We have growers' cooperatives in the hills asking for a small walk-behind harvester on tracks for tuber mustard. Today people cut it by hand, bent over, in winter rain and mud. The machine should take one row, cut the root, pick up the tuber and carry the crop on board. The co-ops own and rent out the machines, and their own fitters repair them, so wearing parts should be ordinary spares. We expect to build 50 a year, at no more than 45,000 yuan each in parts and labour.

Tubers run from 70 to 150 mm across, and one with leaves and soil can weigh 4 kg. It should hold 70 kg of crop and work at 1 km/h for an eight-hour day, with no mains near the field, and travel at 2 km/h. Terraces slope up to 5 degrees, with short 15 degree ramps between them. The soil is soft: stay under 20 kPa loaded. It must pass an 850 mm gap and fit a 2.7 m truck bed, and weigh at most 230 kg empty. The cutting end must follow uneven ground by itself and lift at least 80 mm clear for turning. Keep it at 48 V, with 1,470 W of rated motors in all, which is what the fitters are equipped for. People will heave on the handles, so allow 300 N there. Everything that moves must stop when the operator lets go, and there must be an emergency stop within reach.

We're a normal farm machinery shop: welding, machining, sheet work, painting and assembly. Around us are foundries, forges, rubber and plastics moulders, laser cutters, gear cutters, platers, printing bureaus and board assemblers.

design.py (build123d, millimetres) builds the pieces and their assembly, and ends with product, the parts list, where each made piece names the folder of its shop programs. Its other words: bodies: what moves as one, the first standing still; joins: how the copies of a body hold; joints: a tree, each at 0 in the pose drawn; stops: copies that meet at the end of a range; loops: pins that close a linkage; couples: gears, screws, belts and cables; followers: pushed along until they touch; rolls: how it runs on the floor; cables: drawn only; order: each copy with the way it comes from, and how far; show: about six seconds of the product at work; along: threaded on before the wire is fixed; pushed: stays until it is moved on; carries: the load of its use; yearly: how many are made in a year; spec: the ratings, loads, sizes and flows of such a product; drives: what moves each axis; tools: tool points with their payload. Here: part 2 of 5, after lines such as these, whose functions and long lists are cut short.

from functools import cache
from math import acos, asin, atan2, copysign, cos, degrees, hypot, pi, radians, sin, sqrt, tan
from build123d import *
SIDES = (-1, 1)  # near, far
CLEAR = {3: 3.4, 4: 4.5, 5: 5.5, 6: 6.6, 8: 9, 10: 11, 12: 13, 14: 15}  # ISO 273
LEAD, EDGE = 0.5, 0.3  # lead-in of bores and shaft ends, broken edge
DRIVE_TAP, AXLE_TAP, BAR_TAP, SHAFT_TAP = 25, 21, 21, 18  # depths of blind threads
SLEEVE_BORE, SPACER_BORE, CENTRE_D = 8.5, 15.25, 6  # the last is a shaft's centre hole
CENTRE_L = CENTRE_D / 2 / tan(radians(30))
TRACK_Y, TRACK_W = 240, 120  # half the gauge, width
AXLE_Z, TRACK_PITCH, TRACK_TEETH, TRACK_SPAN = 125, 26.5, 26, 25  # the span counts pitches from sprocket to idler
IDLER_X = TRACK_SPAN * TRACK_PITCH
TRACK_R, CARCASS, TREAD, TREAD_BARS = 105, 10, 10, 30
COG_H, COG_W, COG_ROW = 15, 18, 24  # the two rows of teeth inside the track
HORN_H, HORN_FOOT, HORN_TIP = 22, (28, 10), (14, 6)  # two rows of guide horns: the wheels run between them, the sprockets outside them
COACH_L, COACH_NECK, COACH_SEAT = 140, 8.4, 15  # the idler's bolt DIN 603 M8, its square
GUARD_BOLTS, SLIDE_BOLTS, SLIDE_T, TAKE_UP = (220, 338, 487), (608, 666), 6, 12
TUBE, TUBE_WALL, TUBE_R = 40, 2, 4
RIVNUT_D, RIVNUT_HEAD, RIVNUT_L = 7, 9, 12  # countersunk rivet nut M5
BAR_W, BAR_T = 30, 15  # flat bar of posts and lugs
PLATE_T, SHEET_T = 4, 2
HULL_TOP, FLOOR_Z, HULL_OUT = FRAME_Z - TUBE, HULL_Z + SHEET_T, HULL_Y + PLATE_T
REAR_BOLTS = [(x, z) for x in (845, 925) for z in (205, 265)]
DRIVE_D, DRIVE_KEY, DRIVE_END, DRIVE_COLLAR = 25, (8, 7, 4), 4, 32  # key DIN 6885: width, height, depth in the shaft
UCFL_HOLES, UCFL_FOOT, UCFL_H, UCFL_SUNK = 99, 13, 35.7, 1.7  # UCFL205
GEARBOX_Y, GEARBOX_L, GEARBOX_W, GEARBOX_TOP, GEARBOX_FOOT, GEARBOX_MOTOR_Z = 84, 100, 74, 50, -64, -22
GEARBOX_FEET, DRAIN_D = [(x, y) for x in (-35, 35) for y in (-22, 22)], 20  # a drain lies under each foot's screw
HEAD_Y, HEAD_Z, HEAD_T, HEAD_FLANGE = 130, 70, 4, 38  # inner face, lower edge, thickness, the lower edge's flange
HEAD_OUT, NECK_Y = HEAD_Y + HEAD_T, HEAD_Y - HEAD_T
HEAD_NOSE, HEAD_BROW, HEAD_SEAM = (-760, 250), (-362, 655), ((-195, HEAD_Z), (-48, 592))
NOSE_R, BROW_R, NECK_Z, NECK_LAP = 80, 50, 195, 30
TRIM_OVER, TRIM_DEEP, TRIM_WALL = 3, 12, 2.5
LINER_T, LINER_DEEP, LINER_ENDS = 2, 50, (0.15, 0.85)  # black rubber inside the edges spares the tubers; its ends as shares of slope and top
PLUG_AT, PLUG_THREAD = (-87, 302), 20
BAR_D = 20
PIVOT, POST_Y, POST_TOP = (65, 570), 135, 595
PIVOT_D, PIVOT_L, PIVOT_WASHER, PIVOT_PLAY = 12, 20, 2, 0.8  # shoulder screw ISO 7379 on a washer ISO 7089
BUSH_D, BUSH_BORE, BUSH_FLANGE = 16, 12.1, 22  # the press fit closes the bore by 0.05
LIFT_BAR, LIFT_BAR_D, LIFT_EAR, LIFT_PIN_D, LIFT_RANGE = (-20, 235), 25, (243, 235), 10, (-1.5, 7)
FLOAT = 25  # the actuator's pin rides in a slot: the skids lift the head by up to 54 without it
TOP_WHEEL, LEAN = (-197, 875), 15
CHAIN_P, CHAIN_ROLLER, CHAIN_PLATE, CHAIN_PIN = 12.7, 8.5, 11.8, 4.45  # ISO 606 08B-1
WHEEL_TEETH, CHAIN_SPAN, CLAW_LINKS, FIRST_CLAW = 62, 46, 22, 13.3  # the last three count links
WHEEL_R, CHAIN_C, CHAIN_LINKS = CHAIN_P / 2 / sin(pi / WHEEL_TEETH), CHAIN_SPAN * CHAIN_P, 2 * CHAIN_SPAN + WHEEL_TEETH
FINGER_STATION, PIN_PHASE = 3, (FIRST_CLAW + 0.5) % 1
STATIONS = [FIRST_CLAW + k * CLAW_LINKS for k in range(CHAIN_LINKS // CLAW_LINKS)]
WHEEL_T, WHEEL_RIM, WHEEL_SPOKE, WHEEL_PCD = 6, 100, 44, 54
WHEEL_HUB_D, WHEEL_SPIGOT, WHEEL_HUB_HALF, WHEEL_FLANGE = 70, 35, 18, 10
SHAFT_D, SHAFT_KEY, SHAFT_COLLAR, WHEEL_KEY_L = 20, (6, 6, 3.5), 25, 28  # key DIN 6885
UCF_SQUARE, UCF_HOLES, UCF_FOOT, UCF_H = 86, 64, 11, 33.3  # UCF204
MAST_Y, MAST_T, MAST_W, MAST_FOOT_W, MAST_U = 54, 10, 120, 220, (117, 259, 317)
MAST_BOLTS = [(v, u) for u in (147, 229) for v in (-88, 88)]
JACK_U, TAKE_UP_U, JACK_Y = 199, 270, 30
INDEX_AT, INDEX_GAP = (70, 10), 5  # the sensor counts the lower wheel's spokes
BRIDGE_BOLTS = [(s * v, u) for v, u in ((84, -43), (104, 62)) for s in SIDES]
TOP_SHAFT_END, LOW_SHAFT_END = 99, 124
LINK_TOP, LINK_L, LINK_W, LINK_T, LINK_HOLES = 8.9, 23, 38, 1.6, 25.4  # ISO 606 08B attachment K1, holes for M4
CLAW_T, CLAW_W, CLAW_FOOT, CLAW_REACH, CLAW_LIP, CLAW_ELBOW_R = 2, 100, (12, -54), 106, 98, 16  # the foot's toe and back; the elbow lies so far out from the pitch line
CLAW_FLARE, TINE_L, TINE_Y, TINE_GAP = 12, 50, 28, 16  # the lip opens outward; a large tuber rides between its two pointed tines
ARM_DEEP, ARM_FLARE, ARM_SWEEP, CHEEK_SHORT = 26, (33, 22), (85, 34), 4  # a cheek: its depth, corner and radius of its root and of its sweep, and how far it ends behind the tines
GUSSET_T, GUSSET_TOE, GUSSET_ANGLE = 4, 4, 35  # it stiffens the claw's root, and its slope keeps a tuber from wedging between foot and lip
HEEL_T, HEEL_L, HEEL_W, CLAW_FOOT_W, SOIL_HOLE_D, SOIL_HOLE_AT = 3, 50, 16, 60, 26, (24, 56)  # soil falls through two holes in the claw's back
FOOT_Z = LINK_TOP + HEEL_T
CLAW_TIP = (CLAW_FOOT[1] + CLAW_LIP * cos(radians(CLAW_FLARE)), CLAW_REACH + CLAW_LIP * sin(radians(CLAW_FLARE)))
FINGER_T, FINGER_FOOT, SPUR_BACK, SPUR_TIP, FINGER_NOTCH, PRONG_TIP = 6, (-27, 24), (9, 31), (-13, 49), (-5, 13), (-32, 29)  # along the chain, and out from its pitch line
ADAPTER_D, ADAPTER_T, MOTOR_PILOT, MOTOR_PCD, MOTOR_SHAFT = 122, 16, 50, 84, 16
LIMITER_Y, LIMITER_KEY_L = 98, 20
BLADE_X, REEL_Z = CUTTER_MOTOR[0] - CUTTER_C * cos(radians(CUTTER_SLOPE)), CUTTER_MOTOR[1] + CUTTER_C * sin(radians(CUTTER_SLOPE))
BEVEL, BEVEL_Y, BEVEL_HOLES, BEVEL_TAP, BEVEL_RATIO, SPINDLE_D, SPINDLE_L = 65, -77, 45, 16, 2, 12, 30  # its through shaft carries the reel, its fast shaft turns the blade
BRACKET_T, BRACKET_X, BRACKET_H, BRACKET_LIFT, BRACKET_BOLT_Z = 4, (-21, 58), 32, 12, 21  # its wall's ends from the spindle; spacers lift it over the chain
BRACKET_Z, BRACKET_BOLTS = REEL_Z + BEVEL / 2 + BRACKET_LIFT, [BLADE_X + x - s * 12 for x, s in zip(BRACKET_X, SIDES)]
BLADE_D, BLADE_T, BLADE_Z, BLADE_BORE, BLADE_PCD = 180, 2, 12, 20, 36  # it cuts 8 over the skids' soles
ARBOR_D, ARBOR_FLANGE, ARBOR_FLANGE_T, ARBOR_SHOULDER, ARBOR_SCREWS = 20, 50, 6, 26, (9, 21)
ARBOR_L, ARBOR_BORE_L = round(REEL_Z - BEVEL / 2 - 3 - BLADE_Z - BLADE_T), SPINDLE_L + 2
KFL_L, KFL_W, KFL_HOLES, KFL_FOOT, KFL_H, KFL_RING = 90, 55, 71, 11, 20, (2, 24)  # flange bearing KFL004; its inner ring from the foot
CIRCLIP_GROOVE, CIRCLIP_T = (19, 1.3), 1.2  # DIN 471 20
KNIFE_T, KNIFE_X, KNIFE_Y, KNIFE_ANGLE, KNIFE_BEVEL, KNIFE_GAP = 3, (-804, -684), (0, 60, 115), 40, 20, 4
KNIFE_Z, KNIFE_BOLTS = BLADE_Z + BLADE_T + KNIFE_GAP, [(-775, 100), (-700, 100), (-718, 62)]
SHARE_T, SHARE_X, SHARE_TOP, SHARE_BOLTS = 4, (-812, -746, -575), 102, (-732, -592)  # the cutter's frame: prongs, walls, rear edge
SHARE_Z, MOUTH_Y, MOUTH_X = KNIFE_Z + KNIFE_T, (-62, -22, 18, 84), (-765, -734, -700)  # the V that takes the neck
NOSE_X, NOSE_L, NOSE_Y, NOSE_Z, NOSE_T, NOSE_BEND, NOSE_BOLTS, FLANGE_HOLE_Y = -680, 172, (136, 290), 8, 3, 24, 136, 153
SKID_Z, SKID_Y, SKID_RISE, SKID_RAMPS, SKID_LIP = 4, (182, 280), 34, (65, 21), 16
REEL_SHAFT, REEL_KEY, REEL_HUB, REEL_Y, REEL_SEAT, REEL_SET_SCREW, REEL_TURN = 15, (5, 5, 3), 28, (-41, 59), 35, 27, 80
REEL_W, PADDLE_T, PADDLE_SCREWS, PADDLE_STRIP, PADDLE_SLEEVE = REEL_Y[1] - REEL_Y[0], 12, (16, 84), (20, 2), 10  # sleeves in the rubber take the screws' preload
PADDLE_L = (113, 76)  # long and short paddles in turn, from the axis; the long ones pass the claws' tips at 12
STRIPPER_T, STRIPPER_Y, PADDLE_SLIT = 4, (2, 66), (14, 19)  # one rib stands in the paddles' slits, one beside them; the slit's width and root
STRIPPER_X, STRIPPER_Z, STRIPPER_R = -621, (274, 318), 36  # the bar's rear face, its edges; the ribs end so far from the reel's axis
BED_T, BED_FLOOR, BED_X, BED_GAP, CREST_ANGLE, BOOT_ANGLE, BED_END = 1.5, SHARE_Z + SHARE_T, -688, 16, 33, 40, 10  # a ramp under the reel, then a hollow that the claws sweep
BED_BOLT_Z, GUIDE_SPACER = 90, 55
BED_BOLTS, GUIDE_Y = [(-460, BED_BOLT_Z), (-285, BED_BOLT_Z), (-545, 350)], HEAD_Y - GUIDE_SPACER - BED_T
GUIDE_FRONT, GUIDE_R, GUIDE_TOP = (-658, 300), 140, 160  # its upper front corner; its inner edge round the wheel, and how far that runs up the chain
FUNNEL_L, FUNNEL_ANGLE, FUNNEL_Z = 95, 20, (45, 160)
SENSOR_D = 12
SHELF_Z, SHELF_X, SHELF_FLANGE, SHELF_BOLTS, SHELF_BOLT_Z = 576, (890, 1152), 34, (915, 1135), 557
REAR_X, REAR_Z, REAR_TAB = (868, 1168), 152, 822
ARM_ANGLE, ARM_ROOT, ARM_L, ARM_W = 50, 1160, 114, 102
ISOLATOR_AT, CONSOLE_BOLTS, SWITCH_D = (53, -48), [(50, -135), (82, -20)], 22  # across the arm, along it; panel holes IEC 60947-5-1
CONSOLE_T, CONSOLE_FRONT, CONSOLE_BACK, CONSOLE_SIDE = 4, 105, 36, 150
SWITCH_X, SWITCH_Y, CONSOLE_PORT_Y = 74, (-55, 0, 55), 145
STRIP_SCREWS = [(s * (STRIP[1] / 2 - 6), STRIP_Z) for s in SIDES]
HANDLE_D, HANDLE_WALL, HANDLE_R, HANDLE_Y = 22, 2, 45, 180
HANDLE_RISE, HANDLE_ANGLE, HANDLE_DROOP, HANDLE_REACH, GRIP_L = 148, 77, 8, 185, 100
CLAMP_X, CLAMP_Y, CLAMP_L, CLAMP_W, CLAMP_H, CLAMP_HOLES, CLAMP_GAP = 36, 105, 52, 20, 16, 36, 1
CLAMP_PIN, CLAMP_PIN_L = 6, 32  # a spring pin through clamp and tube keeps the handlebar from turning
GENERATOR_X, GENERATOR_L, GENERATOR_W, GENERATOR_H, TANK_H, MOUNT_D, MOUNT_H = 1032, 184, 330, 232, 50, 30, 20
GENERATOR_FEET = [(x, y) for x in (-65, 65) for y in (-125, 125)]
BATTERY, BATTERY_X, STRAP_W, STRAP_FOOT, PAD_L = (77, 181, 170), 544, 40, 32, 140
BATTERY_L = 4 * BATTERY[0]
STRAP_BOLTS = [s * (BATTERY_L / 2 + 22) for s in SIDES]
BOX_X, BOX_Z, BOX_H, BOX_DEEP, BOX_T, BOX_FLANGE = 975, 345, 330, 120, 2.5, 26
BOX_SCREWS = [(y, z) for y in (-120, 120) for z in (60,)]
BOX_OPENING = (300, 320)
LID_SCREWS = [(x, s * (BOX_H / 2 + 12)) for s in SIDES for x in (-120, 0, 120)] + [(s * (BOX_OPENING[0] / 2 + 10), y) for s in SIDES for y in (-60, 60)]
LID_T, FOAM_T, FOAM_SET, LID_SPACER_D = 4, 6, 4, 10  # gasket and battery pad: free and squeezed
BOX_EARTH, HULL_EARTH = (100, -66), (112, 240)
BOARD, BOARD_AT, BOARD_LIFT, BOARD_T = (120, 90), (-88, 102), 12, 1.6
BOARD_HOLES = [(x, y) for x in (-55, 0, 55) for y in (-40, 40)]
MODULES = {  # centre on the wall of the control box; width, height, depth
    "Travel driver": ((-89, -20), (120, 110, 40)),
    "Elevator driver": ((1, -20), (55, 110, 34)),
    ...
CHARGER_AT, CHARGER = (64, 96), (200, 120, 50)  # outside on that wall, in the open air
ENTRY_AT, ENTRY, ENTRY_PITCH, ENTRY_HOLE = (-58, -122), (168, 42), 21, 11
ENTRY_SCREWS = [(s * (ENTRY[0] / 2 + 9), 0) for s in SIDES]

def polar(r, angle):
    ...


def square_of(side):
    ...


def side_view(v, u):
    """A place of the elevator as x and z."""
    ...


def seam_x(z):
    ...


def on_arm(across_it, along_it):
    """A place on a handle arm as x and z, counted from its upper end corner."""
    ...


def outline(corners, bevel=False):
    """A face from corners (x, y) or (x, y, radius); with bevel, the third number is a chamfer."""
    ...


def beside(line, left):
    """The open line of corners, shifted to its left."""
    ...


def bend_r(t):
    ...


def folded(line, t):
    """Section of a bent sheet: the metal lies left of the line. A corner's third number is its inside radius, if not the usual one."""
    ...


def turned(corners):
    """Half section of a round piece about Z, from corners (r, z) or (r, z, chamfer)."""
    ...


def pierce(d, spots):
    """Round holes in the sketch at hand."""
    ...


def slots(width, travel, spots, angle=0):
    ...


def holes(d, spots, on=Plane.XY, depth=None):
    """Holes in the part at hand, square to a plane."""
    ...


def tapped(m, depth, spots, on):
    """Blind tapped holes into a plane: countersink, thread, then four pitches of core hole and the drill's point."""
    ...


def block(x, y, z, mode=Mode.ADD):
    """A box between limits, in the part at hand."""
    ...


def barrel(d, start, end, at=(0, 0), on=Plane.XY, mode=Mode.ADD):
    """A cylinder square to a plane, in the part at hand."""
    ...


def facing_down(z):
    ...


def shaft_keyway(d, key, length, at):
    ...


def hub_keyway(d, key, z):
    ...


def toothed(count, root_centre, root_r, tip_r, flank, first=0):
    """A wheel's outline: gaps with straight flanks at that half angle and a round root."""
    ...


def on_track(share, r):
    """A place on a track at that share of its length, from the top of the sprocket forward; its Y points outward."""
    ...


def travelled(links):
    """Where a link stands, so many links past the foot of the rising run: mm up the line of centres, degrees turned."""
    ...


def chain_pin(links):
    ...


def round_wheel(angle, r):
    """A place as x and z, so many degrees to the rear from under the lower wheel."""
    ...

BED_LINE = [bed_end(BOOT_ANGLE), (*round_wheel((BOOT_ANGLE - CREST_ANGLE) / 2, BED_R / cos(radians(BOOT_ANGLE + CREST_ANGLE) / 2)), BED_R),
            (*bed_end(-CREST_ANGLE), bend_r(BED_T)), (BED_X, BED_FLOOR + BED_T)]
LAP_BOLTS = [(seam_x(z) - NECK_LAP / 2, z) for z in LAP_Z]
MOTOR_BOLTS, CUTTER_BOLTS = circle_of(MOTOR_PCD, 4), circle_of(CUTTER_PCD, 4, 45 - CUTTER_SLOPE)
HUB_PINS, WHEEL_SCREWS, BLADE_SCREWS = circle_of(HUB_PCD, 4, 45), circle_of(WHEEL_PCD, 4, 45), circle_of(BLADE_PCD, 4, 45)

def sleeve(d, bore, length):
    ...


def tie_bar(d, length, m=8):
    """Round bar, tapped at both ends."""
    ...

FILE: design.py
@cache
def make_neck_plate():
    (seam, top), rear, under_trim = HEAD_SEAM[1], PIVOT[0] + BAR_W / 2, HEAD_SEAM[1][1] - TRIM_DEEP - 8
    with BuildPart() as p:
        with BuildSketch():
            add(outline([(seam_x(NECK_Z) - NECK_LAP, NECK_Z, 4), (rear - 40, NECK_Z, 20), (rear - 14, HULL_TOP, 40), (rear, PIVOT[1] - 25, 40), (rear, top, 15),
                         (seam + 4, top), (seam + 4, under_trim, 2), (seam_x(under_trim) - NECK_LAP, under_trim, 4)]))
            pierce(CLEAR[6], LAP_BOLTS)
            pierce(CLEAR[8], [LIFT_BAR])
            pierce(10.2, [PIVOT])
            pierce(PLUG_THREAD + 0.4, [PLUG_AT])
        extrude(amount=HEAD_T)
    return p.part


@cache
def make_head_liner():
    nose, brow, seam = Vector(*HEAD_NOSE), Vector(*HEAD_BROW), Vector(*HEAD_SEAM[1])
    start, end = nose + (brow - nose) * LINER_ENDS[0], brow + (seam - brow) * LINER_ENDS[1]
    edge = [(start.X, start.Y), (*HEAD_BROW, BROW_R), (end.X, end.Y)]
    with BuildPart() as p:
        extrude(outline(beside(edge, -TRIM_DEEP - LEAD) + [(x, z, BROW_R * (k == 1)) for k, (x, z, _) in enumerate(beside(edge, -LINER_DEEP))][::-1]), LINER_T)
    return p.part


@cache
def make_neck_liner():
    (seam, top), rear = HEAD_SEAM[1], PIVOT[0] - BAR_W / 2
    with BuildPart() as p:
        extrude(outline([(seam - NECK_LAP, top - LINER_DEEP), (rear, top - LINER_DEEP), (rear, top - TRIM_DEEP - LEAD), (seam - NECK_LAP, top - TRIM_DEEP - LEAD)]), LINER_T)
    return p.part


@cache
def make_lift_bar():
    return tie_bar(LIFT_BAR_D, 2 * NECK_Y)


@cache
def make_pivot_bar():
    return tie_bar(BAR_D, 2 * NECK_Y, 10)


@cache
def make_mast_bar():
    return tie_bar(BAR_D, HEAD_Y + MAST_Y)


@cache
def make_jack_bar():
    with BuildPart() as p:
        add(make_mast_bar())
        holes(8, [(0, HEAD_Y + JACK_Y)], Plane.YZ)
    return p.part


@cache
def make_spacer_tube():
    return sleeve(BAR_D, SLEEVE_BORE, HEAD_Y - MAST_Y - MAST_T)


@cache
def make_pivot_bush():
    flange, end, r = POST_Y - HEAD_Y - PIVOT_WASHER - PIVOT_PLAY, BAR_T - LEAD, BUSH_D / 2 + 0.025
    with BuildPart() as p:
        revolve(turned([(BUSH_BORE / 2, -flange, EDGE), (BUSH_FLANGE / 2, -flange, EDGE), (BUSH_FLANGE / 2, 0, EDGE), (r, 0), (r, end, LEAD), (BUSH_BORE / 2, end, EDGE)]), Axis.Z)
    return p.part


@cache
def make_mast():
    (foot, hip, waist), wide, slim, top = MAST_U, MAST_FOOT_W / 2, MAST_W / 2, CHAIN_C + 52
    half = [(wide, foot, 10), (wide, hip, 20), (slim, waist, 40), (slim, top, 20)]
    with BuildPart() as p:
        with BuildSketch():
            add(outline(half + [(-v, u, r) for v, u, r in half[::-1]]))
            slots(10, 2 * TAKE_UP, MAST_BOLTS + [(0, JACK_U)], 90)
            pierce(SHAFT_D + 6, [(0, CHAIN_C)])
            pierce(CLEAR[10], [(v, CHAIN_C + u) for v, u in square_of(UCF_HOLES)])
        extrude(amount=MAST_T)
        holes(CLEAR[8], [(0, TAKE_UP_U)])
    return p.part


@cache
def make_bridge():
    (v0, low), (v1, high), edge = BRIDGE_BOLTS[1], BRIDGE_BOLTS[3], 14
    half = [(v0 + edge, low - edge, edge), (v1 + edge + 3, high + edge, edge), (v1 - edge, high + edge, 8), (UCF_SQUARE / 2 + 5, UCF_SQUARE / 2 + 3, 15)]
    with BuildPart() as p:
        with BuildSketch():
            add(outline(half + [(-v, u, r) for v, u, r in half[::-1]]))
            pierce(SHAFT_D + 6, [(0, 0)])
            pierce(CLEAR[10], square_of(UCF_HOLES))
            pierce(SENSOR_D + 0.5, [INDEX_AT])
        extrude(amount=MAST_T)
        holes(8, BRIDGE_BOLTS)
    return p.part


@cache
def make_chain_wheel():
    with BuildPart() as p:
        with BuildSketch(mode=Mode.PRIVATE) as windows:
            Circle(WHEEL_RIM)
            for turn in (0, 90):
                Rectangle(3 * WHEEL_RIM, WHEEL_SPOKE, rotation=turn, mode=Mode.SUBTRACT)
            Circle(WHEEL_HUB_D / 2 + 5, mode=Mode.SUBTRACT)
            fillet(windows.vertices(), 4)
        with BuildSketch(Plane.XY.offset(-WHEEL_T / 2)):
            add(toothed(WHEEL_TEETH, WHEEL_R, CHAIN_ROLLER / 2 + 0.1, WHEEL_R + 3.5, 16))  # ISO 606 08B
            add(windows.sketch, mode=Mode.SUBTRACT)
            pierce(WHEEL_SPIGOT + 0.2, [(0, 0)])
            pierce(CLEAR[6], WHEEL_SCREWS)
        extrude(amount=WHEEL_T)
    return p.part


@cache
def make_wheel_hub():
    bore, spigot, half, z0, z1 = SHAFT_D / 2, WHEEL_SPIGOT / 2, WHEEL_HUB_HALF, WHEEL_T / 2, WHEEL_T / 2 + WHEEL_FLANGE
    with BuildPart() as p:
        revolve(turned([(bore, -half, LEAD), (spigot, -half, 1), (spigot, z0), (WHEEL_HUB_D / 2, z0, LEAD), (WHEEL_HUB_D / 2, z1, LEAD), (spigot, z1), (spigot, half, LEAD), (bore, half, LEAD)]), Axis.Z)
        hub_keyway(SHAFT_D, SHAFT_KEY, (-half, half))
        holes(6, WHEEL_SCREWS)
    return p.part


@cache
def make_end_plate():
    with BuildPart() as p:
        with BuildSketch():
            Circle(WHEEL_SPIGOT / 2 - 3)
            pierce(SLEEVE_BORE, [(0, 0)])
        extrude(amount=PLATE_T)
    return p.part


SHAFT_START, SHAFT_COLLAR_AT, LIMITER_KEY_AT = LEAD - WHEEL_HUB_HALF, (WHEEL_HUB_HALF, MAST_Y - UCF_H), (LIMITER_Y + LOW_SHAFT_END) / 2


def wheel_shaft(end, keys):
    r, (z0, z1) = SHAFT_D / 2, SHAFT_COLLAR_AT
    with BuildPart() as p:
        revolve(turned([(0, SHAFT_START), (r, SHAFT_START, LEAD), (r, z0), (SHAFT_COLLAR / 2, z0, 0.3), (SHAFT_COLLAR / 2, z1, 0.3), (r, z1), (r, end, LEAD), (CENTRE_D / 2, end), (0, end - CENTRE_L)]), Axis.Z)
        for length, at in keys:
            shaft_keyway(SHAFT_D, SHAFT_KEY, length, at)
        tapped(8, SHAFT_TAP, [(0, 0)], facing_down(SHAFT_START))
    return p.part


TOP_KEYS = [(WHEEL_KEY_L, 0)]
LOW_KEYS = TOP_KEYS + [(LIMITER_KEY_L, LIMITER_KEY_AT)]


@cache
def make_top_shaft():
    return wheel_shaft(TOP_SHAFT_END, TOP_KEYS)


@cache
def make_lower_shaft():
    return wheel_shaft(LOW_SHAFT_END, LOW_KEYS)


LINK_SCREWS = [(0, s * LINK_HOLES / 2) for s in SIDES]
LIP = Plane(Pos(CLAW_FOOT[1], 0, CLAW_REACH) * Rot(0, -CLAW_FLARE, 0))  # the lip's outer face


@cache
def make_claw():
    """Foot, back and lip, between two cheeks. X is the way it travels, Z points away from the chain, from its pitch line."""
    (toe, back), t, half, root = CLAW_FOOT, CLAW_T, CLAW_W / 2 - CLAW_T, CLAW_LIP - TINE_L
    tine = [(root, half), (CLAW_LIP - EDGE, TINE_Y + 2, 2), (CLAW_LIP - EDGE, TINE_Y - 2, 2), (root, TINE_GAP / 2, 8)]
    with BuildPart() as p:
        extrude(Plane.XZ * folded([CLAW_TIP, (back, CLAW_REACH, CLAW_ELBOW_R), (back, FOOT_Z), (toe, FOOT_Z)], t), half, both=True)
        with BuildSketch(LIP):
            with Locations((CLAW_LIP, 0)):
                Rectangle(2 * TINE_L, CLAW_W)
            add(outline([(0, half), *tine, *[(x, -y, *r) for x, y, *r in tine[::-1]], (0, -half)]), mode=Mode.SUBTRACT)
        extrude(amount=-t, mode=Mode.SUBTRACT)
        holes(CLEAR[4], LINK_SCREWS, Plane.XY.offset(FOOT_Z), t + 1)
        holes(SOIL_HOLE_D, [(s * SOIL_HOLE_AT[0], SOIL_HOLE_AT[1]) for s in SIDES], Plane.YZ.offset(back), t + 1)
    return p.part


@cache
def make_claw_cheek():
    """The claw's side: a deep arm that sweeps into a point."""
    (toe, back), (run, rise), inner = CLAW_FOOT, polar(CLAW_LIP - CHEEK_SHORT, CLAW_FLARE), CLAW_FOOT[1] + ARM_DEEP
    tip, sole = (back + run, CLAW_REACH + rise), FOOT_Z + 2 * CLAW_T
    with BuildPart() as p:
        with BuildSketch():
            add(outline([(toe, FOOT_Z), (toe, sole, 2), (inner, *ARM_FLARE), (inner, *ARM_SWEEP), (tip[0], tip[1] - 3, 1), (*tip, 1),
                         (back, CLAW_REACH, CLAW_ELBOW_R + CLAW_T), (back, FOOT_Z, bend_r(CLAW_T) + CLAW_T)]))
        extrude(amount=CLAW_T)
    return p.part


@cache
def make_claw_gusset():
    back, sole = CLAW_FOOT[1] + CLAW_T, FOOT_Z + CLAW_T
    top = sole + 1 + (GUSSET_TOE - back) * tan(radians(GUSSET_ANGLE))
    with BuildPart() as p:
        with BuildSketch():
            add(outline([(GUSSET_TOE, sole), (GUSSET_TOE, sole + 1), (back, top), (back, sole, 4)], bevel=True))
        extrude(amount=GUSSET_T)
    return p.part


@cache
def make_claw_heel():
    """Lies under a claw's foot and bears on the chain behind it, so that the load can't tip the link."""
    toe, half = CLAW_FOOT[0], CLAW_FOOT_W / 2
    side = [(toe, half, 3), (-toe, half, 6), (-HEEL_L, HEEL_W / 2, 4)]
    with BuildPart() as p:
        with BuildSketch():
            add(outline(side + [(x, -y, r) for x, y, r in side[::-1]]))
            pierce(CLEAR[4], LINK_SCREWS)
        extrude(amount=HEEL_T)
    return p.part


@cache
def make_finger():
    """Stands on a heel in place of one claw, and rakes leaves out of the trough: a pointed spur, with a small prong behind it."""
    tail, nose = FINGER_FOOT
    with BuildPart() as p:
        with BuildSketch():
            add(outline([(tail, FOOT_Z), (nose, FOOT_Z, 1), (*SPUR_BACK, 50), (*SPUR_TIP, 1.5), (*FINGER_NOTCH, 3), (*PRONG_TIP, 1.5)]))
        extrude(amount=FINGER_T)
    return p.part


@cache
def make_motor_adapter():
    with BuildPart() as p:
        revolve(turned([(MOTOR_PILOT / 2, 0, LEAD), (ADAPTER_D / 2, 0, LEAD), (ADAPTER_D / 2, ADAPTER_T, 3), (MOTOR_PILOT / 2, ADAPTER_T, LEAD)]), Axis.Z)
        holes(CLEAR[6], MOTOR_BOLTS)
    return p.part


# Trough, reel and cutter


@cache
def make_bed():
    with BuildPart() as p:
        extrude(Plane.XZ * folded(BED_LINE, BED_T), GUIDE_Y, both=True)
        corner = GUIDE_FRONT[0] - BED_X  # cut away for the arbor's bearing
        extrude(outline([(BED_X, -GUIDE_Y), (BED_X + corner, -GUIDE_Y), (BED_X, corner - GUIDE_Y)]), REEL_Z, mode=Mode.SUBTRACT)
    return p.part


def guide_outline():
    """A side wall of the trough: along the bed's underside, round the lower wheel and up the rising run."""
    boot, hollow, crest, ramp = beside(BED_LINE, BED_T)
    sweep, (front, high) = (BOOT_ANGLE + 90 + LEAN) / 4, GUIDE_FRONT
    inner = [(*round_wheel(BOOT_ANGLE - k * sweep, GUIDE_R / cos(radians(sweep))), GUIDE_R - 5) for k in (3, 1)]
    low = ramp[1] + (crest[1] - ramp[1]) * (front - ramp[0]) / (crest[0] - ramp[0])
    return outline([boot, hollow, crest[:2], (front, low), (front, high, 20), (*side_view(-GUIDE_R, GUIDE_TOP), 10),
                    *inner, (*round_wheel(BOOT_ANGLE, GUIDE_R), 3)])


@cache
def make_near_guide():
    """It keeps the crop under the claws, and off both drive chains."""
    with BuildPart() as p:
        with BuildSketch():
            add(guide_outline())
            pierce(6, BED_BOLTS)
        extrude(amount=BED_T)
    return p.part


@cache
def make_far_guide():
    """Its front is bent outward as a funnel."""
    (low, high), (run, out), root = FUNNEL_Z, polar(FUNNEL_L, FUNNEL_ANGLE), GUIDE_FRONT[0]
    with BuildPart() as p:
        add(make_near_guide())
        extrude(Plane.XZ.offset(-low) * folded([(root - run, -out), (root - 2 * BED_T, 0), (root, 0)], BED_T), low - high)
    return p.part


@cache
def make_stripper_bar():
    """Ties the guides above the reel, and carries the ribs."""
    with BuildPart() as p:
        with BuildSketch():
            Rectangle(2 * GUIDE_Y, STRIPPER_Z[1] - STRIPPER_Z[0], align=(Align.CENTER, Align.MIN))
        extrude(amount=STRIPPER_T)
    return p.part


@cache
def make_stripper_rib():
    """Takes the tuber off the paddles, and turns back one that a claw's tip has knocked forward."""
    (low, high), face, tip = STRIPPER_Z, STRIPPER_X - STRIPPER_T, BLADE_X + STRIPPER_R
    with BuildPart() as p:
        with BuildSketch():
            add(outline([(tip, REEL_Z - 16, 2.5), (face, low - 4, 6), (face, high - 6), (face - 14, high - 6, 6), (tip, REEL_Z + 44, 60)]))
        extrude(amount=STRIPPER_T)
    return p.part


@cache
def make_reel_hub():
    with BuildPart() as p:
        with BuildSketch():
            Rectangle(REEL_HUB, REEL_HUB)
        extrude(amount=REEL_W)
        with Locations(facing_down(0)):
            CounterSinkHole(REEL_SHAFT / 2, REEL_SHAFT / 2 + LEAD, counter_sink_angle=90)
        for face in (Plane.YZ, Plane.XZ):
            holes(5, [(0, z) for z in PADDLE_SCREWS], face)
        holes(6, [(0, REEL_SET_SCREW)], Plane.YZ.offset(REEL_HUB / 2), REEL_HUB / 2)
    return p.part


def paddle(length):
    """It sweeps the cut tuber up the ramp and over the crest, and bends to its size. X runs outward."""
    width, root = PADDLE_SLIT
    with BuildPart() as p:
        with BuildSketch():
            add(outline([(1 - REEL_HUB / 2, 0), (length, 0, 10), (length, REEL_W, 10), (1 - REEL_HUB / 2, REEL_W)]))
            pierce(PADDLE_SLEEVE, [(0, y) for y in PADDLE_SCREWS])
            slots(width, 2 * (length - root) - width, [(length, STRIPPER_Y[0] - REEL_Y[0])])
        extrude(amount=PADDLE_T)
    return p.part


@cache
def make_long_paddle():
    return paddle(PADDLE_L[0])


@cache
def make_short_paddle():
    return paddle(PADDLE_L[1])


@cache
def make_paddle_strip():
    with BuildPart() as p:
        with BuildSketch():
            with Locations((0, REEL_W / 2)):
                RectangleRounded(PADDLE_STRIP[0], REEL_W, 4)
            pierce(CLEAR[5], [(0, y) for y in PADDLE_SCREWS])
        extrude(amount=PADDLE_STRIP[1])
    return p.part


ARBOR_BOLTS = [(BLADE_X + s * KFL_HOLES / 2, BEVEL_Y) for s in SIDES]


@cache
def make_cutter_frame():
    """Ties the head plates and carries both the blade's bearing and the knife. It covers the blade, and its prongs meet a stone before the teeth do."""
    (tip, wall, rear), t, high = SHARE_X, SHARE_T, SHARE_TOP - SHARE_Z
    (near_tip, near, far, far_tip), (near_x, far_x, end), side = MOUTH_Y, MOUTH_X, HEAD_Y - 3 * t
    with BuildPart() as p:
        extrude(Plane.YZ.offset(wall) * folded([(-HEAD_Y, high), (-HEAD_Y, 0), (HEAD_Y, 0), (HEAD_Y, high)], t), rear - wall)
        extrude(outline([(tip, near_tip - 36, 12), (tip + 26, -side, 20), (wall, -side), (wall, side), (tip, side, 8)]), t)
        extrude(outline([(tip - 1, near_tip), (near_x, near, 30), (end, near, 19), (end, far, 19), (far_x, far, 20), (tip - 1, far_tip)]), t, mode=Mode.SUBTRACT)
        holes(CLINCH_HOLE, [(x, BED_BOLT_Z - SHARE_Z) for x in SHARE_BOLTS], Plane.XZ)
        holes(CLEAR[6], KNIFE_BOLTS)
        holes(CLEAR[8], ARBOR_BOLTS)
        holes(ARBOR_SHOULDER + 4, [(BLADE_X, BEVEL_Y)])
    return p.part


KNIFE_EDGE = [(KNIFE_X[0], KNIFE_Y[1]), (KNIFE_X[0] + (KNIFE_Y[1] - KNIFE_Y[0]) / tan(radians(KNIFE_ANGLE)), KNIFE_Y[0])]


def knife_blank():
    with BuildPart() as p:
        with BuildSketch():
            add(outline([*KNIFE_EDGE, (KNIFE_X[1], KNIFE_Y[0], 5), (KNIFE_X[1], KNIFE_Y[2], 5), (KNIFE_X[0], KNIFE_Y[2], 5)]))
            pierce(CLEAR[6], KNIFE_BOLTS)
        extrude(amount=KNIFE_T)
    return p.part


@cache
def make_knife():
    with BuildPart() as p:
        add(knife_blank())
        across_edge = Plane(KNIFE_EDGE[0], x_dir=polar(1, 90 - KNIFE_ANGLE), z_dir=polar(1, -KNIFE_ANGLE))
        extrude(across_edge * outline([(0, 0), polar(20, KNIFE_BEVEL), (0, 20)]), 200, both=True, mode=Mode.SUBTRACT)
    return p.part


@cache
def make_nose_block():
    """Guard of the blade and carrier of the skid; its origin lies in its top face, at the head plate's bolts."""
    t, corner, half, deep, end = NOSE_T, NOSE_T + bend_r(NOSE_T), NOSE_L / 2, HEAD_Z - NOSE_Z, HEAD_Z - SKID_Z - SKID_RISE
    inner, outer = (y - FLANGE_HOLE_Y for y in NOSE_Y)
    ear = outer - NOSE_BEND - 2 * t
    with BuildPart() as p:
        extrude(Plane.YZ * folded([(outer, -deep), (outer, 0, NOSE_BEND), (inner, 0)], t), half - corner, both=True)
        extrude(Plane.XZ.offset(-inner) * folded([(half, -end), (half, 0), (-half, 0), (-half, -end)], t), inner - ear)
        for x in (-half, half - t):  # the end walls run on under the rounded shoulder
            extrude(Plane.YZ.offset(x) * outline([(ear, -corner - t), (outer - 1, -corner - t, NOSE_BEND - t - 1), (outer - 1, -end), (ear, -end)]), t)
        holes(CLEAR[6], [(s * NOSE_BOLTS / 2, 0) for s in SIDES])
    return p.part


@cache
def make_skid():
    """A sole with a long ramp ahead and a short one behind, welded between the nose block's end walls."""
    half, (ahead, behind), top = NOSE_L / 2 - NOSE_T, SKID_RAMPS, SKID_RISE + SKID_LIP
    with BuildPart() as p:
        extrude(Plane.XZ * folded([(-half, top), (-half, SKID_RISE), (ahead - half, 0), (half - behind, 0), (half, SKID_RISE), (half, top)], NOSE_T), (SKID_Y[1] - SKID_Y[0]) / 2, both=True)
    return p.part


@cache
def make_cutter_bracket():
    """Carries the bevel gearbox; its origin lies over the spindle."""
    t, wall, half, (front, rear) = BRACKET_T, -HEAD_Y - BEVEL_Y, BEVEL / 2, BRACKET_X
    fold = wall + 3 * t
    with BuildPart() as p:
        extrude(Plane.YZ.offset(front) * folded([(wall, BRACKET_H), (wall, 0), (fold, 0)], t), rear - front)
        extrude(outline([(front, fold), (rear, fold), (half, half, 6), (-half, half, 6), (-half, -half, 6)]), t)
        holes(CLEAR[6], square_of(BEVEL_HOLES))
        holes(CLEAR[6], [(x - BLADE_X, BRACKET_BOLT_Z) for x in BRACKET_BOLTS], Plane.XZ)
    return p.part


ARBOR_SEAT, ARBOR_GROOVE = (BED_FLOOR - BLADE_Z - BLADE_T + z for z in KFL_RING)


def arbor_blank():
    """Its origin lies in the face that the blade is screwed to."""
    spigot, r, bore, deep = BLADE_BORE / 2 - 0.02, ARBOR_D / 2 - 0.01, SPINDLE_D / 2, ARBOR_L - ARBOR_BORE_L
    with BuildPart() as p:
        revolve(turned([(0, -3), (spigot, -3, LEAD), (spigot, 0), (ARBOR_FLANGE / 2, 0, LEAD), (ARBOR_FLANGE / 2, ARBOR_FLANGE_T, LEAD), (ARBOR_SHOULDER / 2, ARBOR_FLANGE_T),
                        (ARBOR_SHOULDER / 2, ARBOR_SEAT, EDGE), (r, ARBOR_SEAT), (r, ARBOR_L, LEAD), (bore, ARBOR_L, LEAD), (bore, deep), (0, deep - bore * tan(radians(31)))]), Axis.Z)
    return p.part


@cache
def make_blade_arbor():
    """Its shoulder and a circlip hold it in its own bearing, just over the blade; the gearbox only turns it."""
    root, width = CIRCLIP_GROOVE
    with BuildPart() as p:
        add(arbor_blank())
        revolve(turned([(root / 2, ARBOR_GROOVE), (ARBOR_D, ARBOR_GROOVE), (ARBOR_D, ARBOR_GROOVE + width), (root / 2, ARBOR_GROOVE + width)]), Axis.Z, mode=Mode.SUBTRACT)
        holes(5, BLADE_SCREWS)
        holes(5, [(0, ARBOR_L - z) for z in ARBOR_SCREWS], Plane.YZ.offset(ARBOR_D / 2), ARBOR_D / 2)
    return p.part


# Rear

BOX_SIDE_SCREWS = [(BOX_X + deep, BOX_Z + up) for up, deep in BOX_SCREWS]

@cache
def make_rear_plate():
    (front, rear), tab_top = REAR_X, HULL_TOP - 4
    elbow = on_arm(ARM_W, (rear - on_arm(ARM_W, 0)[0]) / cos(radians(ARM_ANGLE)))
    with BuildPart() as p:
        with BuildSketch():
            add(outline([(REAR_TAB, REAR_Z, 5), (rear, REAR_Z, 5), (*elbow, 10), (*on_arm(ARM_W, 0), 3), (*on_arm(0, 0), 3), (ARM_ROOT, SHELF_Z, 4), (front, SHELF_Z, 5),
                         (front, tab_top, 10), (REAR_TAB, tab_top, 5)]))
            pierce(CLEAR[8], REAR_BOLTS)
            pierce(CLEAR[6], [(x, SHELF_BOLT_Z) for x in SHELF_BOLTS] + [on_arm(*b) for b in CONSOLE_BOLTS] + BOX_SIDE_SCREWS)
            pierce(SWITCH_D + 0.5, [on_arm(*ISOLATOR_AT)])
        extrude(amount=PLATE_T)
    return p.part


@cache
def make_shelf():
    """Its origin lies in its top face, under the middle of the generator."""
    front, rear = (x - GENERATOR_X for x in SHELF_X)
    with BuildPart() as p:
        extrude(Plane.YZ.offset(front) * folded([(HULL_OUT, -SHELF_FLANGE), (HULL_OUT, 0), (-HULL_OUT, 0), (-HULL_OUT, -SHELF_FLANGE)], SHEET_T), rear - front - 3 * SHEET_T)
        extrude(Plane.XZ * folded([(rear, -SHELF_FLANGE / 2), (rear, 0), (front - 3 * SHEET_T, 0), (front - 3 * SHEET_T, -SHELF_FLANGE / 2)], SHEET_T), HULL_OUT - 3 * SHEET_T, both=True)
        holes(CLEAR[8], GENERATOR_FEET)
        holes(CLEAR[6], [(x - GENERATOR_X, SHELF_BOLT_Z - SHELF_Z) for x in SHELF_BOLTS], Plane.XZ)
    return p.part


CLAMP_BOLTS = [(CLAMP_X + a * CLAMP_HOLES / 2, s * CLAMP_Y) for s in SIDES for a in SIDES]


@cache
def make_console():
    """X runs across the arms' ends, Z along the arms."""
    t, bolt = CONSOLE_T, CONSOLE_BOLTS[0][0]
    with BuildPart() as p:
        extrude(Plane.YZ.offset(3 * t) * folded([(HULL_OUT, -CONSOLE_SIDE), (HULL_OUT, 0), (-HULL_OUT, 0), (-HULL_OUT, -CONSOLE_SIDE)], t), ARM_W - 6 * t)
        for x, lean in ((0, 1), (ARM_W, -1)):
            extrude(Plane.XZ * outline([(x, -70), (bolt - lean * 18, -CONSOLE_SIDE), (x, -CONSOLE_SIDE)]), HULL_OUT, both=True, mode=Mode.SUBTRACT)
        extrude(Plane.XZ * folded([(ARM_W, -CONSOLE_BACK), (ARM_W, 0), (0, 0), (0, -CONSOLE_FRONT)], t), HULL_OUT - 3 * t, both=True)
        holes(CLEAR[6], CLAMP_BOLTS)
        holes(SWITCH_D + 0.5, [(SWITCH_X, y) for y in SWITCH_Y])
        holes(16, [(SWITCH_X, s * CONSOLE_PORT_Y) for s in SIDES])
        holes(CLEAR[6], CONSOLE_BOLTS, Plane.XZ)
        holes(SWITCH_D + 0.5, [ISOLATOR_AT], Plane.XZ)
        holes(CLEAR[4], STRIP_SCREWS, Plane.YZ, t + 1)
    return p.part


KNEE = polar(HANDLE_RISE, HANDLE_ANGLE)
HANDLE_END = (KNEE[0] + polar(HANDLE_REACH, -HANDLE_DROOP)[0], KNEE[1] + polar(HANDLE_REACH, -HANDLE_DROOP)[1])
HANDLE_PATH = [(x, s * HANDLE_Y, z) for s in SIDES for x, z in [(0, 0), KNEE, HANDLE_END][::s]]


@cache
def make_handlebar():
    with BuildPart() as p:
        with BuildLine() as path:
            FilletPolyline(*HANDLE_PATH, radius=HANDLE_R)
        with BuildSketch(Plane(HANDLE_PATH[0], z_dir=Vector(HANDLE_PATH[1]) - Vector(HANDLE_PATH[0]))):
            Circle(HANDLE_D / 2)
            Circle(HANDLE_D / 2 - HANDLE_WALL, mode=Mode.SUBTRACT)
        sweep(path=path.wire())
        holes(CLAMP_PIN, [(0, s * CLAMP_Y) for s in SIDES], Plane.XY.rotated((0, 90 - ARM_ANGLE, 0)))
    return p.part


@cache
def make_handle_clamp():
    """Half of a split clamp; the tube's axis is Y, at the origin."""
    with BuildPart() as p:
        with BuildSketch(Plane.XZ):
            add(outline([(-CLAMP_L / 2, CLAMP_GAP / 2), (CLAMP_L / 2, CLAMP_GAP / 2), (CLAMP_L / 2, CLAMP_GAP / 2 + CLAMP_H, 2), (-CLAMP_L / 2, CLAMP_GAP / 2 + CLAMP_H, 2)]))
            pierce(HANDLE_D, [(0, 0)])
        extrude(amount=CLAMP_W / 2, both=True)
        holes(CLEAR[6], [(s * CLAMP_HOLES / 2, 0) for s in SIDES])
        holes(CLAMP_PIN, [(0, 0)])
    return p.part


# Electrics


@cache
def make_battery_tray():
    half, t = BATTERY[1] / 2 + SHEET_T + 2, SHEET_T
    with BuildPart() as p:
        extrude(Plane.YZ * folded([(-half, 28), (-half, 0), (half, 0), (half, 28)], t), BATTERY_L / 2 + FOAM_SET + STRAP_FOOT, both=True)
        holes(CLEAR[8], [(x, 0) for x in STRAP_BOLTS])
    return p.part


@cache
def make_battery_strap():
    leg, top = BATTERY_L / 2 + FOAM_SET, BATTERY[2] + FOAM_SET
    with BuildPart() as p:
        extrude(Plane.XZ * folded([(-leg - STRAP_FOOT, 0), (-leg, 0), (-leg, top), (leg, top), (leg, 0), (leg + STRAP_FOOT, 0)], SHEET_T), STRAP_W / 2, both=True)
        holes(CLEAR[8], [(x, 0) for x in STRAP_BOLTS])
    return p.part


@cache
def make_battery_pad():
    with BuildPart() as p:
        with BuildSketch():
            RectangleRounded(PAD_L, STRAP_W, 3)
        extrude(amount=FOAM_T)
    return p.part


MODULE_STUDS = [(x, y + s * (size[1] / 2 - 6)) for (x, y), size in MODULES.values() for s in SIDES]
CHARGER_STUDS = [(CHARGER_AT[0], CHARGER_AT[1] + s * (CHARGER[1] / 2 - 6)) for s in SIDES]
ENTRY_STUDS = [(ENTRY_AT[0] + x, ENTRY_AT[1] + y) for x, y in ENTRY_SCREWS]
STANDOFFS = [(BOARD_AT[0] + x, BOARD_AT[1] + y) for x, y in BOARD_HOLES]
CLINCH_HOLE, STUD_HOLE, STANDOFF_HOLE = 8.7, 4, 4.2  # self-clinching nut M6, stud M4, standoff M3


BOX_MOUTH = BOX_DEEP - BOX_T
BOX_LINE = [(-BOX_H / 2, BOX_MOUTH), (-BOX_H / 2, 0), (BOX_H / 2, 0), (BOX_H / 2, BOX_MOUTH)]
LID = (2 * HULL_OUT - 2, BOX_H + 2 * BOX_FLANGE)


@cache
def make_control_box():
    """Wall, roof and floor. X runs across the machine, Y up, Z to the rear. The wall is the drivers' heat sink."""
    with BuildPart() as p:
        extrude(Plane.YZ * folded(BOX_LINE, BOX_T), HULL_OUT - BOX_T, both=True)
        with BuildSketch():
            with Locations(ENTRY_AT):
                RectangleRounded(*ENTRY, 4)
        extrude(amount=BOX_T, mode=Mode.SUBTRACT)
        holes(STUD_HOLE, MODULE_STUDS + CHARGER_STUDS + ENTRY_STUDS)
        holes(CLEAR[5], [BOX_EARTH])
        holes(STANDOFF_HOLE, STANDOFFS)
    return p.part


@cache
def make_box_side():
    with BuildPart() as p:
        with BuildSketch():
            add(outline([(y, z, 0 if z else BOX_T + bend_r(BOX_T)) for y, z in BOX_LINE]))
            pierce(CLINCH_HOLE, BOX_SCREWS)
        extrude(amount=BOX_T)
    return p.part


@cache
def make_box_rim():
    """One flat face for the gasket, all round the mouth."""
    with BuildPart() as p:
        with BuildSketch():
            RectangleRounded(2 * HULL_OUT, LID[1], 6)
            RectangleRounded(*BOX_OPENING, 6, mode=Mode.SUBTRACT)
            pierce(CLINCH_HOLE, LID_SCREWS)
        extrude(amount=BOX_T)
    return p.part


@cache
def make_box_lid():
    with BuildPart() as p:
        with BuildSketch():
            RectangleRounded(*LID, 6)
            pierce(CLEAR[6], LID_SCREWS)
        extrude(amount=LID_T)
    return p.part


@cache
def make_lid_gasket():
    """Drawn free: the lid's spacers squeeze it by a third."""
    with BuildPart() as p:
        with BuildSketch():
            RectangleRounded(*LID, 6)
            RectangleRounded(*BOX_OPENING, 6, mode=Mode.SUBTRACT)
            pierce(0.96 * LID_SPACER_D, LID_SCREWS)
        extrude(amount=FOAM_T)
    return p.part


@cache
def make_control_board():
    with BuildPart() as p:
        with BuildSketch():
            Rectangle(*BOARD)
            pierce(3.2, BOARD_HOLES)
        extrude(amount=BOARD_T)
    return p.part


# Bought: fasteners


@cache
def make_screw(standard, m, length):
    across_flats = {6: 10, 8: 13, 10: 16, 14: 21}
    tip = min(0.12 * m, 0.6)
    with BuildPart() as p:
        revolve(turned([(0, -length), (m / 2, -length, tip), (m / 2, 0), (0, 0)]), Axis.Z)
        if standard == "ISO4017":
            with BuildSketch():
                RegularPolygon(across_flats[m] / 2, 6, major_radius=False)
            extrude(amount={6: 4, 8: 5.3, 10: 6.4, 14: 8.8}[m])
            return p.part
        top = {"ISO4762": m, "ISO7380": 0.55 * m, "ISO4026": 0}[standard]
        if standard == "ISO4762":
            r = {4: 3.5, 5: 4.25, 6: 5, 8: 6.5}[m]
            revolve(turned([(0, 0), (r, 0), (r, top, 0.1 * m), (0, top)]), Axis.Z)
        elif standard == "ISO7380":
            r = {3: 2.85, 4: 3.8, 5: 4.75, 6: 5.25, 8: 7}[m]
            revolve(Plane.XZ * outline([(0, 0), (r, 0), (r, 0.15 * top), (0.75 * r, 0.75 * top, 0.4 * m), (0.42 * r, top), (0, top)]), Axis.Z)
        with BuildSketch(Plane.XY.offset(top)):
            RegularPolygon({"ISO4762": 0.39, "ISO7380": 0.3, "ISO4026": 0.25}[standard] * m, 6, major_radius=False)
        extrude(amount=-0.35 * m, mode=Mode.SUBTRACT)
    return p.part


@cache
def make_nut(standard, m):
    flats = {4: 7, 5: 8, 6: 10, 8: 13, 10: 16, 12: 18, 14: 21, 20: 30}[m]
    high = m / 2 if standard == "ISO4035" else {4: 3.2, 5: 4.7, 6: 5.2, 8: 6.8, 10: 8.4, 12: 10.8, 14: 12.8}[m]
    with BuildPart() as p:
        with BuildSketch():
            RegularPolygon(flats / 2, 6, major_radius=False)
        extrude(amount=high)
        if standard == "ISO10511":
            top = max(high + 0.3 * m, 5)
            revolve(turned([(0, high), (0.47 * flats, high), (0.4 * flats, top), (0, top)]), Axis.Z)
        Hole(m / 2)
    return p.part


@cache
def make_ring(bore, d, high):
    with BuildPart() as p:
        with BuildSketch():
            Circle(d / 2)
            Circle(bore / 2, mode=Mode.SUBTRACT)
        extrude(amount=high)
    return p.part


@cache
def make_clinch_nut():
    with BuildPart() as p:
        revolve(turned([(3, -0.9), (CLINCH_HOLE / 2, -0.9), (CLINCH_HOLE / 2, 0), (5.5, 0), (5.5, 4), (3, 4)]), Axis.Z)
    return p.part


BLIND_NUT_DEEP = 9


@cache
def make_blind_nut():
    """Self-clinching, with a closed end."""
    deep = BLIND_NUT_DEEP
    with BuildPart() as p:
        revolve(turned([(3, -0.9), (CLINCH_HOLE / 2, -0.9), (CLINCH_HOLE / 2, 0), (5.5, 0), (5.5, 4), (3.9, 4), (3.9, deep + 1, LEAD), (0, deep + 1), (0, deep), (3, deep)]), Axis.Z)
    return p.part


@cache
def make_coach_bolt():
    with BuildPart() as p:
        revolve(Plane.XZ * outline([(0, -COACH_L), (3.4, -COACH_L), (4, 0.6 - COACH_L), (4, 0), (10, 0), (10, 1), (6, 4.6, 8), (0, 4.6)]), Axis.Z)
        block((-COACH_NECK / 2, COACH_NECK / 2), (-COACH_NECK / 2, COACH_NECK / 2), (-5, 0))
    return p.part


@cache
def make_circlip():
    with BuildPart() as p:
        with BuildSketch():
            Circle(CIRCLIP_GROOVE[0] / 2 + 2.6)
            Circle(CIRCLIP_GROOVE[0] / 2, mode=Mode.SUBTRACT)
            Rectangle(ARBOR_D, 3, align=(Align.MIN, Align.CENTER), mode=Mode.SUBTRACT)
        extrude(amount=CIRCLIP_T)
    return p.part


@cache
def make_hex_spacer():
    with BuildPart() as p:
        with BuildSketch():
            RegularPolygon(5, 6, major_radius=False)
            Circle(3, mode=Mode.SUBTRACT)
        extrude(amount=GUIDE_SPACER)
    return p.part


@cache
def make_stud(m, length):
    """Self-clinching, flush with the sheet's far face."""
    with BuildPart() as p:
        revolve(turned([(0, 0), (m / 2, 0), (m / 2, length, 0.12 * m), (0, length)]), Axis.Z)
    return p.part


@cache
def make_rivet_nut():
    r, head = RIVNUT_D / 2, RIVNUT_HEAD / 2
    with BuildPart() as p:
        revolve(turned([(2.5, 0), (head, 0), (r, r - head), (r, -RIVNUT_L, EDGE), (2.5, -RIVNUT_L)]), Axis.Z)
    return p.part


@cache
def make_key(d, key, length):
    """DIN 6885 A, where it lies in a shaft about Z."""
    with BuildPart() as p:
        with BuildSketch(Plane.YZ.offset(d / 2 - key[2])):
            SlotOverall(length, key[0], rotation=90)
        extrude(amount=key[1])
    return p.part


@cache
def make_shoulder_screw():
    r = PIVOT_D / 2 - 0.025
    with BuildPart() as p:
        revolve(turned([(0, -16), (5, -16, 0.6), (5, 0), (r, 0), (r, PIVOT_L), (9, PIVOT_L), (9, PIVOT_L + 8, 0.8), (0, PIVOT_L + 8)]), Axis.Z)
        with BuildSketch(Plane.XY.offset(PIVOT_L + 8)):
            RegularPolygon(3, 6, major_radius=False)
        extrude(amount=-5, mode=Mode.SUBTRACT)
    return p.part


FORK_W, FORK_L = 24, FLOAT + 17  # of the actuator


@cache
def make_clevis_pin():
    r, groove = LIFT_PIN_D / 2 - 0.025, -FORK_W - 0.3
    with BuildPart() as p:
        revolve(turned([(0, 3), (7.5, 3, LEAD), (7.5, 0), (r, 0), (r, groove), (4, groove), (4, groove - 1.05), (r, groove - 1.05), (r, groove - 4, 0.8), (0, groove - 4)]), Axis.Z)
    return p.part


@cache
def make_e_clip():
    with BuildPart() as p:
        with BuildSketch():
            Circle(8)
            Circle(4, mode=Mode.SUBTRACT)
            Rectangle(9, 6.7, align=(Align.MIN, Align.CENTER), mode=Mode.SUBTRACT)
        extrude(amount=1)
    return p.part


@cache
def make_tube_plug():
    inner = TUBE - 2 * TUBE_WALL
    with BuildPart() as p:
        with BuildSketch(Plane.YZ):
            RectangleRounded(TUBE, TUBE, TUBE_R)
        extrude(amount=-3)
        with BuildSketch(Plane.YZ):
            RectangleRounded(inner + 0.06, inner + 0.06, TUBE_R - TUBE_WALL)
            RectangleRounded(inner - 4, inner - 4, 2, mode=Mode.SUBTRACT)
        extrude(amount=14)
    return p.part


# Bought: bearings and running gear

INSERTS = {  # bore, ring, its ends, the middle of the race, the set screw's place and thread
    "UC204": (SHAFT_D, 30, (2.3, UCF_H), 15, 29.3, 6), "UC205": (DRIVE_D, 34, (UCFL_SUNK, UCFL_H), 15, 31.5, 6), "K004": (ARBOR_D, 28, KFL_RING, 10, 21, 4)}


def insert_section(kind, play):
    d, ring, (start, end), middle, *_ = INSERTS[kind]
    start, end, bore = (-1, end + 1, 0) if play else (start, end, d / 2)
    r, race, low, high = ring / 2 + play, ring / 2 + 5 + play, middle - 7 - play, middle + 7 + play
    return turned([(bore, start), (r, start), (r, low), (race, low), (race, high), (r, high), (r, end), (bore, end)])


@cache
def make_bearing_insert(kind):
    _, ring, _, _, screw, m = INSERTS[kind]
    with BuildPart() as p:
        revolve(insert_section(kind, 0), Axis.Z)
        holes(m, [(0, screw)], Plane.XZ.offset(-ring / 2), ring / 2)
    return p.part


@cache
def make_arbor_housing():
    with BuildPart() as p:
        with BuildSketch():
            add(outline([(-KFL_L / 2, -7, 6), (0, -KFL_W / 2 - 2, KFL_W / 2), (KFL_L / 2, -7, 6), (KFL_L / 2, 7, 6), (0, KFL_W / 2 + 2, KFL_W / 2), (-KFL_L / 2, 7, 6)]))
            pierce(10, [(s * KFL_HOLES / 2, 0) for s in SIDES])
        extrude(amount=KFL_FOOT)
        revolve(turned([(0, 0), (26, 0), (24, KFL_H - 1.5, 1), (0, KFL_H - 1.5)]), Axis.Z)
        revolve(insert_section("K004", 0.1), Axis.Z, mode=Mode.SUBTRACT)
    return p.part


@cache
def make_square_housing():
    with BuildPart() as p:
        with BuildSketch():
            RectangleRounded(UCF_SQUARE, UCF_SQUARE, 11)
            pierce(12, square_of(UCF_HOLES))
        extrude(amount=UCF_FOOT)
        revolve(turned([(0, 0), (31, 0), (29, 25.5, 2), (0, 25.5)]), Axis.Z)
        revolve(insert_section("UC204", 0.1), Axis.Z, mode=Mode.SUBTRACT)
    return p.part


@cache
def make_oval_housing():
    with BuildPart() as p:
        with BuildSketch():
            add(outline([(-86, 0, 15), (0, -37, 34), (86, 0, 15), (0, 37, 34)]))
            Rectangle(130, 80, mode=Mode.INTERSECT)
            with Locations(*[(s * UCFL_HOLES / 2, 0) for s in SIDES]):
                Circle(15.5)
            pierce(16, [(s * UCFL_HOLES / 2, 0) for s in SIDES])
        extrude(amount=UCFL_FOOT)
        revolve(turned([(0, 0), (33, 0), (31, 27, 2), (0, 27)]), Axis.Z)
        revolve(insert_section("UC205", 0.1), Axis.Z, mode=Mode.SUBTRACT)
    return p.part


@cache
def make_track():
    """Moulded on steel cords: carcass, two rows of teeth and of steel-cored horns inside, staggered bars outside."""
    cogs = TRACK_TEETH + 2 * TRACK_SPAN
    cog = outline([(-COG_W / 2 - 0.6, 1), (-2.2, -COG_H), (2.2, -COG_H), (COG_W / 2 + 0.6, 1)])
    bar = outline([(-9, -1), (9, -1), (4, TREAD), (-4, TREAD)])
    with BuildPart() as horn:
        loft([Plane.XZ.offset(high) * Face.make_rect(*size) for high, size in ((-2, HORN_FOOT), (HORN_H, HORN_TIP))])
    with BuildPart() as p:
        with BuildSketch(Plane.XY.offset(-TRACK_W / 2)):
            with Locations((IDLER_X / 2, 0)):
                SlotCenterToCenter(IDLER_X, 2 * (TRACK_R + CARCASS))
                SlotCenterToCenter(IDLER_X, 2 * TRACK_R, mode=Mode.SUBTRACT)
        extrude(amount=TRACK_W)
        for s in SIDES:
            edge = Pos(0, 0, s * TRACK_W / 2)
            extrude([edge * on_track(k / cogs, TRACK_R) * cog for k in range(cogs)], COG_ROW, dir=(0, 0, -s))
            extrude([edge * on_track((k + 0.25 * s) / TREAD_BARS, TRACK_R + CARCASS) * bar for k in range(TREAD_BARS)], 0.6 * TRACK_W, dir=(0, 0, -s))
            add([edge * Pos(0, 0, -s * (COG_ROW + HORN_FOOT[1] / 2)) * on_track(k / cogs, TRACK_R) * horn.part for k in range(0, cogs, 2)])
    return p.part


@cache
def make_travel_motor():
    """Right-angle gearhead, motor and brake; the hollow shaft lies along Y, through the origin."""
    half, axis = GEARBOX_L / 2, Plane((0, 0, GEARBOX_MOTOR_Z), x_dir=(0, 1, 0), z_dir=(1, 0, 0))
    with BuildPart() as p:
        extrude(Plane.XZ * outline([(-half, GEARBOX_FOOT, 4), (half, GEARBOX_FOOT, 4), (half, GEARBOX_TOP, 14), (-half, GEARBOX_TOP, 30)]), GEARBOX_W / 2, both=True)
        barrel(78, half, half + 14, on=axis)
        barrel(82, half + 14, half + 160, on=axis)
        barrel(74, half + 160, half + 210, on=axis)
        barrel(22, 10, 24, (half + 135, 0))  # cable outlet
        holes(40.2, [(0, 0)], Plane.XZ)
        barrel(72.2, -8.1, 8.1, on=Plane.XZ, mode=Mode.SUBTRACT)  # room of the ring gear
        holes(8, GEARBOX_FEET, Plane.XY.offset(GEARBOX_FOOT), 18)
    return p.part


@cache
def make_travel_output():
    half = GEARBOX_W / 2 + 2
    with BuildPart() as p:
        revolve(turned([(DRIVE_D / 2, -half, LEAD), (20, -half), (20, -8), (36, -8), (36, 8), (20, 8), (20, half), (DRIVE_D / 2, half, LEAD)]), Axis.Z)
        hub_keyway(DRIVE_D, DRIVE_KEY, (-half, half))
    return p.part


# Bought: the head's drives


@cache
def make_claw_chain():
    pins = [chain_pin(k + PIN_PHASE) for k in range(CHAIN_LINKS)]
    with BuildSketch() as plates:
        with Locations((0, CHAIN_C / 2)):
            SlotCenterToCenter(CHAIN_C, 2 * WHEEL_R + CHAIN_PLATE, rotation=90)
            SlotCenterToCenter(CHAIN_C, 2 * WHEEL_R - CHAIN_PLATE, rotation=90, mode=Mode.SUBTRACT)
        waists = []
        for k in range(CHAIN_LINKS):
            run, turn = travelled(k + PIN_PHASE + 0.5)
            waists += [Vector(0, run) + Vector(*polar(WHEEL_R + s * 10.4, 180 - turn)) for s in SIDES]
        pierce(12, waists)
    with BuildPart() as p:
        for z in (-4 - LINK_T, 4):
            extrude(Pos(0, 0, z) * plates.sketch, LINK_T)
        with Locations(*pins):
            Cylinder(CHAIN_ROLLER / 2, 8)
        holes(CHAIN_PIN + 0.06, [Vector(*chain_pin(k)) + Vector(*polar(s * CHAIN_P / 2, 90 - travelled(k)[1])) for k in STATIONS for s in SIDES])
    return p.part
